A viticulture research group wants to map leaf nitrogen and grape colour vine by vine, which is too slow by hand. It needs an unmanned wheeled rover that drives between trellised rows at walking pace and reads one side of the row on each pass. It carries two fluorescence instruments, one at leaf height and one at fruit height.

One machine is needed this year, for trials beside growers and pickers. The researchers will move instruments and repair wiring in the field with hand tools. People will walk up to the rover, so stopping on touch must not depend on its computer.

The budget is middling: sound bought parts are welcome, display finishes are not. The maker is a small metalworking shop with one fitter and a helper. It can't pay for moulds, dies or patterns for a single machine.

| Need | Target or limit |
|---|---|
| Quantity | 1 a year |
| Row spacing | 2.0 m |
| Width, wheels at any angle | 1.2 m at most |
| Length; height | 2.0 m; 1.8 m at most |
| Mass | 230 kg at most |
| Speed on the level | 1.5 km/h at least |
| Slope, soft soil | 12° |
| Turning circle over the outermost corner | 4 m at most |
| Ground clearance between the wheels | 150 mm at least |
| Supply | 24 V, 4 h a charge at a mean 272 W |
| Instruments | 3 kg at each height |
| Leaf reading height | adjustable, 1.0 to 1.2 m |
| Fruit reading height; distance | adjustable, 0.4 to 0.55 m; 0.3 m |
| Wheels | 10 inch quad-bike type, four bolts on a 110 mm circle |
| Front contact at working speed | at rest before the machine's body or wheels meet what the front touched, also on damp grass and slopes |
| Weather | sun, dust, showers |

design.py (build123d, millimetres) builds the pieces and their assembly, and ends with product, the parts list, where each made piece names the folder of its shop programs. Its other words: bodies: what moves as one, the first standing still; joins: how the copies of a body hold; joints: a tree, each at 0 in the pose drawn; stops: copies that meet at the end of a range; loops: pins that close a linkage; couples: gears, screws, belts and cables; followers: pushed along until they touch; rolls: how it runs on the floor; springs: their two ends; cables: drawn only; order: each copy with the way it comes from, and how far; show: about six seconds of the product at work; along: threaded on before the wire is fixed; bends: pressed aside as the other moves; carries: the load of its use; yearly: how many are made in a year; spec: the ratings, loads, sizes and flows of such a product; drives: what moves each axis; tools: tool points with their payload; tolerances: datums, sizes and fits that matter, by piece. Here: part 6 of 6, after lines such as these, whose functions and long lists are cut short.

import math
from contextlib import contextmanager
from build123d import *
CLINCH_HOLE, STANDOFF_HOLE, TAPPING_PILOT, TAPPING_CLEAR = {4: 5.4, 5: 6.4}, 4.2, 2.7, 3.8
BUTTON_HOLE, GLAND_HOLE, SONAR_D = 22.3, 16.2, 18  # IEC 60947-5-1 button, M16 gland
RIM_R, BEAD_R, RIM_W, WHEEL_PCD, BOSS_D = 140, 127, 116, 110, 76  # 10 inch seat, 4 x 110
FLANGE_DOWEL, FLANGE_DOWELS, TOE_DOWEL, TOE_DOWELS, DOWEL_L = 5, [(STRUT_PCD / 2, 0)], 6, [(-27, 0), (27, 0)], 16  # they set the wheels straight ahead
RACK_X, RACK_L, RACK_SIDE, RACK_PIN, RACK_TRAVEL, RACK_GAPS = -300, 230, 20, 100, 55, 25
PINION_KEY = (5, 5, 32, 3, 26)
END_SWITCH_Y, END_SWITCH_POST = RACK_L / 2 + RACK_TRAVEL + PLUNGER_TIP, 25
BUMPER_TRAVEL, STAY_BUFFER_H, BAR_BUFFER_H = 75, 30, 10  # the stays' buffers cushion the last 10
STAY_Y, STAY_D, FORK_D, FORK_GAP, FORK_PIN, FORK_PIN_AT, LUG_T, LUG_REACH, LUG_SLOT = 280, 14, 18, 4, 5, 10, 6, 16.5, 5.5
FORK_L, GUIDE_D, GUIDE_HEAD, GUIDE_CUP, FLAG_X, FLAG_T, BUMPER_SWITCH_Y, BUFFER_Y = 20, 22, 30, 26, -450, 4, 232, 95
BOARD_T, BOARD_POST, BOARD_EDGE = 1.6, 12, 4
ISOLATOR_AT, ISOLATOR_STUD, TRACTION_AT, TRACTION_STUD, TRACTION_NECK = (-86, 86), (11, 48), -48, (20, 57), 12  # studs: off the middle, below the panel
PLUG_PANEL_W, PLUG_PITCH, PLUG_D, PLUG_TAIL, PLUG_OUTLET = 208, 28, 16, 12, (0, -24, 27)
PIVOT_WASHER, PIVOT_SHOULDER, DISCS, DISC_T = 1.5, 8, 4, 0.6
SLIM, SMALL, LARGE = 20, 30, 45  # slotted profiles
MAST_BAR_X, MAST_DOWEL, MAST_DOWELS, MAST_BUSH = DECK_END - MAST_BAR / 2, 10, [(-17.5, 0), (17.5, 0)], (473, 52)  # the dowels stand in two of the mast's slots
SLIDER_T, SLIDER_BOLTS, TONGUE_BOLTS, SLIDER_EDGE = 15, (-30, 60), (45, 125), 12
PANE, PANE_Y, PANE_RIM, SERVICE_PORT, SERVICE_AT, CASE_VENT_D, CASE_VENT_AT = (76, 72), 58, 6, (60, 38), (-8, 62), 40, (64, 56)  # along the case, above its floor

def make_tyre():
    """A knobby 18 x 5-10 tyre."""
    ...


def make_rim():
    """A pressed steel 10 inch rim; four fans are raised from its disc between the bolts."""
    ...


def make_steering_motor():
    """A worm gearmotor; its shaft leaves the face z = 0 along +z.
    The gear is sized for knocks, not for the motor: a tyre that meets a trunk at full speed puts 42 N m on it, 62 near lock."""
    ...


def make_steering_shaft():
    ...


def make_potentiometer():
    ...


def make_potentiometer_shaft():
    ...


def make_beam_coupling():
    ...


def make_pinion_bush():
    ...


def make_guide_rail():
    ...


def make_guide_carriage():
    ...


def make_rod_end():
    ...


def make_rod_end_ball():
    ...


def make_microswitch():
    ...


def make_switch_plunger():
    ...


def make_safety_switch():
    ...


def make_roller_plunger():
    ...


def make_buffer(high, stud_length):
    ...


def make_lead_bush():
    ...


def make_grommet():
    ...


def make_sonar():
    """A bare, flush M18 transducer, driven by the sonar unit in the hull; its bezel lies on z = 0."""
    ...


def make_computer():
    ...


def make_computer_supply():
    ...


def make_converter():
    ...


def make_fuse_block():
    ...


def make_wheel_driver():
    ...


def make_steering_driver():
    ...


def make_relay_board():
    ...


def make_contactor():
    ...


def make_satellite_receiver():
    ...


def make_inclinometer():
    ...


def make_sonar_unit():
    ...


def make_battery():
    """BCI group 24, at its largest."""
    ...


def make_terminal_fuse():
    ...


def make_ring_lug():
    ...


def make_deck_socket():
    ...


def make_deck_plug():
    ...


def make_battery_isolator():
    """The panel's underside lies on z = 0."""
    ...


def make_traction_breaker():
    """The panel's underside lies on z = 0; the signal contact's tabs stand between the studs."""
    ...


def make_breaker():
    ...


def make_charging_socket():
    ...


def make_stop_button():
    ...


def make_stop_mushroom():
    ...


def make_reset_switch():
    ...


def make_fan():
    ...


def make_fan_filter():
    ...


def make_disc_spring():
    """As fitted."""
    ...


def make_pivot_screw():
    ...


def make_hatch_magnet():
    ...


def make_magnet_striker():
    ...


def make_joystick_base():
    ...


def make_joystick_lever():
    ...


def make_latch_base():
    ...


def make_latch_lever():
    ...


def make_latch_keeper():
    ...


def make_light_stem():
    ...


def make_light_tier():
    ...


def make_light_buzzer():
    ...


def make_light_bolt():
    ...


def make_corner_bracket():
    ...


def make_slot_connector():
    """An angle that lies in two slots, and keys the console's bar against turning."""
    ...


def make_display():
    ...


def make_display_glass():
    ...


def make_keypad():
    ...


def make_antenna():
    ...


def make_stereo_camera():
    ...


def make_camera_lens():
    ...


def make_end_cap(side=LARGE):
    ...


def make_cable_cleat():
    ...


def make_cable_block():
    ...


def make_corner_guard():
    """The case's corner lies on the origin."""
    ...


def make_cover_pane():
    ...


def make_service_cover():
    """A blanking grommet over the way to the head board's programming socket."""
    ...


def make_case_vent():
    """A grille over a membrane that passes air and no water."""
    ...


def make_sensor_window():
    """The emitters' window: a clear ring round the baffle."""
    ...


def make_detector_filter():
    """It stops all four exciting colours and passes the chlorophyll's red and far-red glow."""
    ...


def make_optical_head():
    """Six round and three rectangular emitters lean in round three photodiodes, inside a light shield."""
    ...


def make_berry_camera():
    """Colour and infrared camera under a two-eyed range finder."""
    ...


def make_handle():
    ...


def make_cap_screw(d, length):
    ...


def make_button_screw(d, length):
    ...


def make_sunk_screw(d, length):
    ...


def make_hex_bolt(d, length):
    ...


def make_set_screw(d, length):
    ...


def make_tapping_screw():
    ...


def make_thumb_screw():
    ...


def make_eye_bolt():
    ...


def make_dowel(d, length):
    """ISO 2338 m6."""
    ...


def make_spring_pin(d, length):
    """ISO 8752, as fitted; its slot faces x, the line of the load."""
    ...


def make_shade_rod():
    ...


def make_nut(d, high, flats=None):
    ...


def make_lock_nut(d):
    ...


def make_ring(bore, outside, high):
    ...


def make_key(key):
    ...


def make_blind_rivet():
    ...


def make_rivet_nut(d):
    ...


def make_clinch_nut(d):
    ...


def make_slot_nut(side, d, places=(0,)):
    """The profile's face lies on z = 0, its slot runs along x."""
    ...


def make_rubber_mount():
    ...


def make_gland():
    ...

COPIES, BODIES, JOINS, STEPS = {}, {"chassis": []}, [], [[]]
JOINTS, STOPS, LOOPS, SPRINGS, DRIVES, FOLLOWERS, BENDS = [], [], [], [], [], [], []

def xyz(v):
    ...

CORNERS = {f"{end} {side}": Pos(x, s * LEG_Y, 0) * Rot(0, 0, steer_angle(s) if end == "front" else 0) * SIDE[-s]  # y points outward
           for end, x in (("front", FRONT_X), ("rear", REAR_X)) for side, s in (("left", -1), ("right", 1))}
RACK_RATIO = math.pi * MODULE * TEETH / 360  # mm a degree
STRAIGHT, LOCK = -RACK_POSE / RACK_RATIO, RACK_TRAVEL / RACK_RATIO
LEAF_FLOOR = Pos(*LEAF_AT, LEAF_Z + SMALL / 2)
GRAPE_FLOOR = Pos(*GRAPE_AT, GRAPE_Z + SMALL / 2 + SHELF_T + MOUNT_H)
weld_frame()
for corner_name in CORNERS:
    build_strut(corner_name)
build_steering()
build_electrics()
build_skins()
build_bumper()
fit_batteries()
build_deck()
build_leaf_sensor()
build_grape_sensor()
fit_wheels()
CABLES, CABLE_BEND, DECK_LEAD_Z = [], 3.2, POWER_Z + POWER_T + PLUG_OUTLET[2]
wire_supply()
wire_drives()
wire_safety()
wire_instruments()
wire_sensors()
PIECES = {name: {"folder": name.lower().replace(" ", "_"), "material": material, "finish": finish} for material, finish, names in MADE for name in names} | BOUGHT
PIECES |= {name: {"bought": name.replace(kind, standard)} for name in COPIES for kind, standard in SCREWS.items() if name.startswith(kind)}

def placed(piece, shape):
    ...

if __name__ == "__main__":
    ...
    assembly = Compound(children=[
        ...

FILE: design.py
        *placed("Gland", make_gland()),  # Gland
        *placed("Pinion bush", make_pinion_bush()),  # Pinion bush
        *placed("Guide rail", make_guide_rail()),  # Guide rail
        *placed("Guide carriage", make_guide_carriage()),  # Guide carriage
        *placed("Potentiometer", make_potentiometer()),  # Potentiometer
        *placed("Potentiometer shaft", make_potentiometer_shaft()),  # Potentiometer shaft
        *placed("Beam coupling", make_beam_coupling()),  # Beam coupling
        *placed("Steering motor", make_steering_motor()),  # Steering motor
        *placed("Steering shaft", make_steering_shaft()),  # Steering shaft
        *placed("Pinion key", make_key(PINION_KEY)),  # Pinion key
        *placed("Microswitch", make_microswitch()),  # Microswitch
        *placed("Switch plunger", make_switch_plunger()),  # Switch plunger
        *placed("Safety switch", make_safety_switch()),  # Safety switch
        *placed("Roller plunger", make_roller_plunger()),  # Roller plunger
        *placed("Rod end", make_rod_end()),  # Rod end
        *placed("Rod end ball", make_rod_end_ball()),  # Rod end ball
        *placed("Battery", make_battery()),  # Battery
        *placed("Terminal fuse", make_terminal_fuse()),  # Terminal fuse
        *placed("Ring lug", make_ring_lug()),  # Ring lug
        *placed("Grommet", make_grommet()),  # Grommet
        *placed("Open grommet", make_grommet()),  # Open grommet
        *placed("Rubber mount", make_rubber_mount()),  # Rubber mount
        *placed("Computer", make_computer()),  # Computer
        *placed("Computer supply", make_computer_supply()),  # Computer supply
        *placed("Converter", make_converter()),  # Converter
        *placed("Fuse block", make_fuse_block()),  # Fuse block
        *placed("Wheel driver", make_wheel_driver()),  # Wheel driver
        *placed("Steering driver", make_steering_driver()),  # Steering driver
        *placed("Relay board", make_relay_board()),  # Relay board
        *placed("Contactor", make_contactor()),  # Contactor
        *placed("Satellite receiver", make_satellite_receiver()),  # Satellite receiver
        *placed("Inclinometer", make_inclinometer()),  # Inclinometer
        *placed("Sonar unit", make_sonar_unit()),  # Sonar unit
        *placed("Breaker", make_breaker()),  # Breaker
        *placed("Battery isolator", make_battery_isolator()),  # Battery isolator
        *placed("Traction breaker", make_traction_breaker()),  # Traction breaker
        *placed("Deck socket", make_deck_socket()),  # Deck socket
        *placed("Deck plug", make_deck_plug()),  # Deck plug
        *placed("Antenna socket", make_deck_socket()),  # Antenna socket
        *placed("Antenna plug", make_deck_plug()),  # Antenna plug
        *placed("Charging socket", make_charging_socket()),  # Charging socket
        *placed("Stop button", make_stop_button()),  # Stop button
        *placed("Stop mushroom", make_stop_mushroom()),  # Stop mushroom
        *placed("Reset switch", make_reset_switch()),  # Reset switch
        *placed("Fan", make_fan()),  # Fan
        *placed("Fan filter", make_fan_filter()),  # Fan filter
        *placed("Sonar", make_sonar()),  # Sonar
        *placed("Lead bush", make_lead_bush()),  # Lead bush
        *placed("Bumper buffer", make_buffer(BAR_BUFFER_H, 15)),  # Bumper buffer
        *placed("Stay buffer", make_buffer(STAY_BUFFER_H, 18)),  # Stay buffer
        *placed("Latch keeper", make_latch_keeper()),  # Latch keeper
        *placed("Light stem", make_light_stem()),  # Light stem
        *placed("Blue light", make_light_tier()),  # Blue light
        *placed("Green light", make_light_tier()),  # Green light
        *placed("Amber light", make_light_tier()),  # Amber light
        *placed("Red light", make_light_tier()),  # Red light
        *placed("Light buzzer", make_light_buzzer()),  # Light buzzer
        *placed("Small end cap", make_end_cap(SMALL)),  # Small end cap
        *placed("Stereo camera", make_stereo_camera()),  # Stereo camera
        *placed("Camera lens", make_camera_lens()),  # Camera lens
        *placed("Shade rod", make_shade_rod()),  # Shade rod
        *placed("Nut M8", make_nut(8, 6.8)),  # Nut M8
        *placed("Display", make_display()),  # Display
        *placed("Display glass", make_display_glass()),  # Display glass
        *placed("Keypad", make_keypad()),  # Keypad
        *placed("Slot connector", make_slot_connector()),  # Slot connector
        *placed("Corner bracket", make_corner_bracket()),  # Corner bracket
        *placed("Antenna", make_antenna()),  # Antenna
        *placed("Hatch magnet", make_hatch_magnet()),  # Hatch magnet
        *placed("Magnet striker", make_magnet_striker()),  # Magnet striker
        *placed("Joystick base", make_joystick_base()),  # Joystick base
        *placed("Joystick lever", make_joystick_lever()),  # Joystick lever
        *placed("Latch base", make_latch_base()),  # Latch base
        *placed("Latch lever", make_latch_lever()),  # Latch lever
        *placed("End cap", make_end_cap()),  # End cap
        *placed("Cable cleat", make_cable_cleat()),  # Cable cleat
        *placed("Cable block", make_cable_block()),  # Cable block
        *placed("Lead eye", make_eye_bolt()),  # Lead eye
        *placed("Optical head", make_optical_head()),  # Optical head
        *placed("Sensor window", make_sensor_window()),  # Sensor window
        *placed("Detector filter", make_detector_filter()),  # Detector filter
        *placed("Berry camera", make_berry_camera()),  # Berry camera
        *placed("Handle", make_handle()),  # Handle
        *placed("Cover pane", make_cover_pane()),  # Cover pane
        *placed("Service cover", make_service_cover()),  # Service cover
        *placed("Corner guard", make_corner_guard()),  # Corner guard
        *placed("Case vent", make_case_vent()),  # Case vent
        *placed("Vent nut", make_nut(CASE_VENT_D, 5, 46)),  # Vent nut
        *placed("Rim", make_rim()),  # Rim
        *placed("Tyre", make_tyre()),  # Tyre
        *placed("Rivet nut M6", make_rivet_nut(6)),  # Rivet nut M6
        *placed("Rivet nut M5", make_rivet_nut(5)),  # Rivet nut M5
        *placed("Cap screw M8x30", make_cap_screw(8, 30)),  # Cap screw M8x30
        *placed("Lock nut M8", make_lock_nut(8)),  # Lock nut M8
        *placed("Cap screw M10x90", make_cap_screw(10, 90)),  # Cap screw M10x90
        *placed("Lock nut M10", make_lock_nut(10)),  # Lock nut M10
        *placed("Cap screw M6x18", make_cap_screw(6, 18)),  # Cap screw M6x18
        *placed("Cap screw M6x45", make_cap_screw(6, 45)),  # Cap screw M6x45
        *placed("Cap screw M8x25", make_cap_screw(8, 25)),  # Cap screw M8x25
        *placed("Axle screw", make_cap_screw(10, 25)),  # Axle screw
        *placed("Cap screw M8x16", make_cap_screw(8, 16)),  # Cap screw M8x16
        *placed("Standoff M3x25", make_ring(3, STANDOFF_HOLE, END_SWITCH_POST)),  # Standoff M3x25
        *placed("Gland nut", make_nut(16, 3, 19)),  # Gland nut
        *placed("Cap screw M3x12", make_cap_screw(3, 12)),  # Cap screw M3x12
        *placed("Sunk screw M3x8", make_sunk_screw(3, 8)),  # Sunk screw M3x8
        *placed("Potentiometer nut", make_nut(10, 2.5, 14)),  # Potentiometer nut
        *placed("Set screw M5x6", make_set_screw(5, 6)),  # Set screw M5x6
        *placed("Cap screw M6x16", make_cap_screw(6, 16)),  # Cap screw M6x16
        *placed("Cap screw M3x16", make_cap_screw(3, 16)),  # Cap screw M3x16
        *placed("Cap screw M4x20", make_cap_screw(4, 20)),  # Cap screw M4x20
        *placed("Thin nut M10", make_nut(10, 5)),  # Thin nut M10
        *placed("Cap screw M10x40", make_cap_screw(10, 40)),  # Cap screw M10x40
        *placed("Washer M20", make_ring(21, 37, 3)),  # Washer M20
        *placed("Lock nut M20", make_lock_nut(20)),  # Lock nut M20
        *placed("Cap screw M10x50", make_cap_screw(10, 50)),  # Cap screw M10x50
        *placed("Button screw M6x10", make_button_screw(6, 10)),  # Button screw M6x10
        *placed("Button screw M6x12", make_button_screw(6, 12)),  # Button screw M6x12
        *placed("Lock nut M6", make_lock_nut(6)),  # Lock nut M6
        *placed("Clinch nut M4", make_clinch_nut(4)),  # Clinch nut M4
        *placed("Standoff M3x12", make_ring(3, STANDOFF_HOLE, BOARD_POST)),  # Standoff M3x12
        *placed("Cap screw M3x6", make_cap_screw(3, 6)),  # Cap screw M3x6
        *placed("Button screw M4x10", make_button_screw(4, 10)),  # Button screw M4x10
        *placed("Socket nut", make_nut(20, 3, 23)),  # Socket nut
        *placed("Breaker nut", make_nut(TRACTION_NECK, 3, 15)),  # Breaker nut
        *placed("Deck socket nut", make_nut(PLUG_D, 3, 19)),  # Deck socket nut
        *placed("Button screw M5x12", make_button_screw(5, 12)),  # Button screw M5x12
        *placed("Button nut", make_ring(22, 29, 6)),  # Button nut
        *placed("White screw", make_button_screw(5, 12)),  # White screw
        *placed("Green screw", make_button_screw(5, 12)),  # Green screw
        *placed("Button screw M4x16", make_button_screw(4, 16)),  # Button screw M4x16
        *placed("Sonar nut", make_nut(SONAR_D, 4, 24)),  # Sonar nut
        *placed("Guide nut", make_nut(GUIDE_D, 7, 27)),  # Guide nut
        *placed("Fork pin", make_spring_pin(FORK_PIN, FORK_D)),  # Fork pin
        *placed("Button screw M6x20", make_button_screw(6, 20)),  # Button screw M6x20
        *placed("Button screw M6x16", make_button_screw(6, 16)),  # Button screw M6x16
        *placed("Clinch nut M5", make_clinch_nut(5)),  # Clinch nut M5
        *placed("Button screw M5x10", make_button_screw(5, 10)),  # Button screw M5x10
        *placed("Light bolt", make_light_bolt()),  # Light bolt
        *placed("Slot nut 8 M6", make_slot_nut(SMALL, 6)),  # Slot nut 8 M6
        *placed("Slot nut 8 M8", make_slot_nut(SMALL, 8)),  # Slot nut 8 M8
        *placed("Button screw M4x25", make_button_screw(4, 25)),  # Button screw M4x25

        *placed("Button screw M4x8", make_button_screw(4, 8)),  # Button screw M4x8
        *placed("Button screw M8x20", make_button_screw(8, 20)),  # Button screw M8x20
        *placed("Set screw M6x8", make_set_screw(6, 8)),  # Set screw M6x8
        *placed("Button screw M6x35", make_button_screw(6, 35)),  # Button screw M6x35
        *placed("Cap screw M8x20", make_cap_screw(8, 20)),  # Cap screw M8x20
        *placed("Thin nut M12", make_nut(12, 6)),  # Thin nut M12
        *placed("Pivot screw", make_pivot_screw()),  # Pivot screw
        *placed("Friction washer", make_ring(8.4, 20, PIVOT_WASHER)),  # Friction washer
        *placed("Disc spring", make_disc_spring()),  # Disc spring
        *placed("Mast dowel", make_dowel(MAST_DOWEL, 50)),  # Mast dowel
        *placed("Flange dowel", make_dowel(FLANGE_DOWEL, DOWEL_L)),  # Flange dowel
        *placed("Toe dowel", make_dowel(TOE_DOWEL, DOWEL_L)),  # Toe dowel
        *placed("Cap screw M12x60", make_cap_screw(12, 60)),  # Cap screw M12x60
        *placed("Blind rivet", make_blind_rivet()),  # Blind rivet
        *placed("Strip nut", make_slot_nut(LARGE, 6, SLIDER_BOLTS)),  # Strip nut
        *placed("Slot nut 10 M6", make_slot_nut(LARGE, 6)),  # Slot nut 10 M6
        *placed("Cap screw M6x22", make_cap_screw(6, 22)),  # Cap screw M6x22
        *placed("Cap screw M6x25", make_cap_screw(6, 25)),  # Cap screw M6x25
        *placed("Set screw M6x10", make_set_screw(6, 10)),  # Set screw M6x10
        *placed("Button screw M6x25", make_button_screw(6, 25)),  # Button screw M6x25
        *placed("Button screw M4x40", make_button_screw(4, 40)),  # Button screw M4x40
        *placed("Button screw M4x45", make_button_screw(4, 45)),  # Button screw M4x45
        *placed("Tapping screw", make_tapping_screw()),  # Tapping screw
        *placed("Thumb screw", make_thumb_screw()),  # Thumb screw
        *placed("Button screw M6x14", make_button_screw(6, 14)),  # Button screw M6x14
        *placed("Hex bolt M10x16", make_hex_bolt(10, 16)),  # Hex bolt M10x16
    ])

WHEEL_JOINTS = [f"{name} wheel" for name in CORNERS]
product = {
    "name": "VineRobot vineyard monitoring rover",
    "yearly": 1,  # a research prototype
    "pieces": PIECES,
    "bodies": BODIES,
    "joins": JOINS,
    # The struts' dowel holes are reamed through both pieces, screwed together bare; each pair is marked and stays a pair.
    "tolerances": {"together": [["Strut sleeve", "Kingpin head"], ["Strut sleeve", "Rear head"], ["Rear strut plate", "Rear head"]]},
    "joints": JOINTS,
    "stops": STOPS,
    "loops": LOOPS,
    "couples": [{"follows": "rack", "drive": "steering", "ratio": RACK_RATIO, "between": ["Rack-1", "Pinion-1"]}],
    "followers": FOLLOWERS,
    "bends": BENDS,
    "springs": SPRINGS,
    "drives": DRIVES,
    "rolls": {"along": [-1, 0, 0], "wheels": [[name, f"Tyre-{k}"] for k, name in enumerate(WHEEL_JOINTS, 1)]},
    "tools": [{"on": "Leaf arm-1", "at": xyz(LEAF_FLOOR.position), "payload_kg": 3}, {"on": "Sensor shelf-1", "at": xyz(GRAPE_FLOOR.position), "payload_kg": 3}],
    # Supply: two 12 V 80 Ah batteries, each with a 75 A fuse on its plus pole, in series through the 100 A link isolator.
    # 24 V leaves by the 100 A main isolator and returns on the service block's bar: 66 A with every rail at its peak.
    # Every lead that has only these fuses or the 60 A breaker before it is 10 mm2 (6 mm, red and black), the feeds of both 10 A breakers too.
    # Traction, 24 V 60 A: breaker, contactor, two wheel drivers of 2 x 25 A. A motor takes 8 A rated and is limited to 12 A: 48 A for four.
    # Steering and brakes, 24 V 10 A: behind the contactor, breaker, brake relays (2 A) and steering driver (6 A; red and black, 2.5 mm2). The brakes set whenever traction fails.
    # Service, 24 V 10 A: breaker, first fuse block: computer supply 5 A, converter 5 A, charging socket 10 A (grey pairs, 1.5 mm2), battery sense 1 A. Charging needs both isolators on.
    # Computer, 19 V 3.2 A: from the computer supply. Its ports carry data, and the limited 5 V of joystick and inclinometer.
    # Instruments, 12 V 10 A: converter, second fuse block: each fan, stereo camera, satellite receiver, leaf head and grape head 1 A (cores from 0.25 mm2); console and control board 2 A (0.5 mm2).
    # Wheel motors, brakes, encoders: one black 7 mm cable a leg to its axle's driver, which counts both encoder channels and holds the speed; the brakes go on to the relay board (1 mm2).
    # Steering motor and both end switches: steering driver. Four sonars: sonar unit. That unit, potentiometer, stack light, contactor coil, drivers' commands and replies: control board.
    # Stop chain (yellow): four buttons, the traction breaker's signal contact, four bumper switches and the selector carry the current of contactor coil and brake relays themselves.
    # Each stay opens the chain twice: its notch forces a safety switch open, and its flag lets a microswitch go. The control board reads the chain before, between and after the two kinds.
    # The stop relay, in series, keeps the drives off until the selector is turned to start. Held there it bridges the bumper alone, to back off what was hit.
    # Stereo camera, console with keypad, joystick, antenna, stack light, both sensors: by plugs under the hatch and in the rear panel. The leaf sensor's white lead is its supply, the black one its data.
    # Satellite receiver, inclinometer, control board, head boards: computer.
    # Optical heads, and the berry camera's supply, trigger and range: head boards. The berry camera's images: its own Ethernet lead to the computer.
    "cables": CABLES,
    "order": STEPS[0],
    "show": [{"move": {"steering": STRAIGHT - LOCK}, "seconds": 2.6},
             {"move": {"steering": STRAIGHT, "leaf height": 100, "grape height": 60}, "seconds": 1.5},
             {"light": True, "seconds": 0.3},
             {"move": {"roll": 700}, "seconds": 1.5},
             {"move": {"roll": 950, "front left spring": 30, "rear left spring": 30}, "seconds": 0.6},
             {"move": {"roll": 1200, "front left spring": 0, "rear left spring": 0, "front right spring": 30, "rear right spring": 30}, "seconds": 0.6},
             {"move": {"roll": 1400, "front right spring": 0, "rear right spring": 0}, "seconds": 0.5},
             {"move": {"roll": 1463, "left stay": 63, "right stay": 63}, "seconds": 0.3}],
    "carries": [{"on": ["Leaf arm-1"], "newtons": 30}, {"on": ["Sensor shelf-1"], "newtons": 30}],
    "spec": {"grams": 190000,
             "volts": 24, "watts": 272, "run_hours": 4, "mates": [["Hub-1", f"PCD {WHEEL_PCD}"]],
             "work": [{"drive": "steering", "by": "motor", "out": "rack", "travel": 2 * RACK_TRAVEL, "newtons": 700, "rated": 15000}]},
}
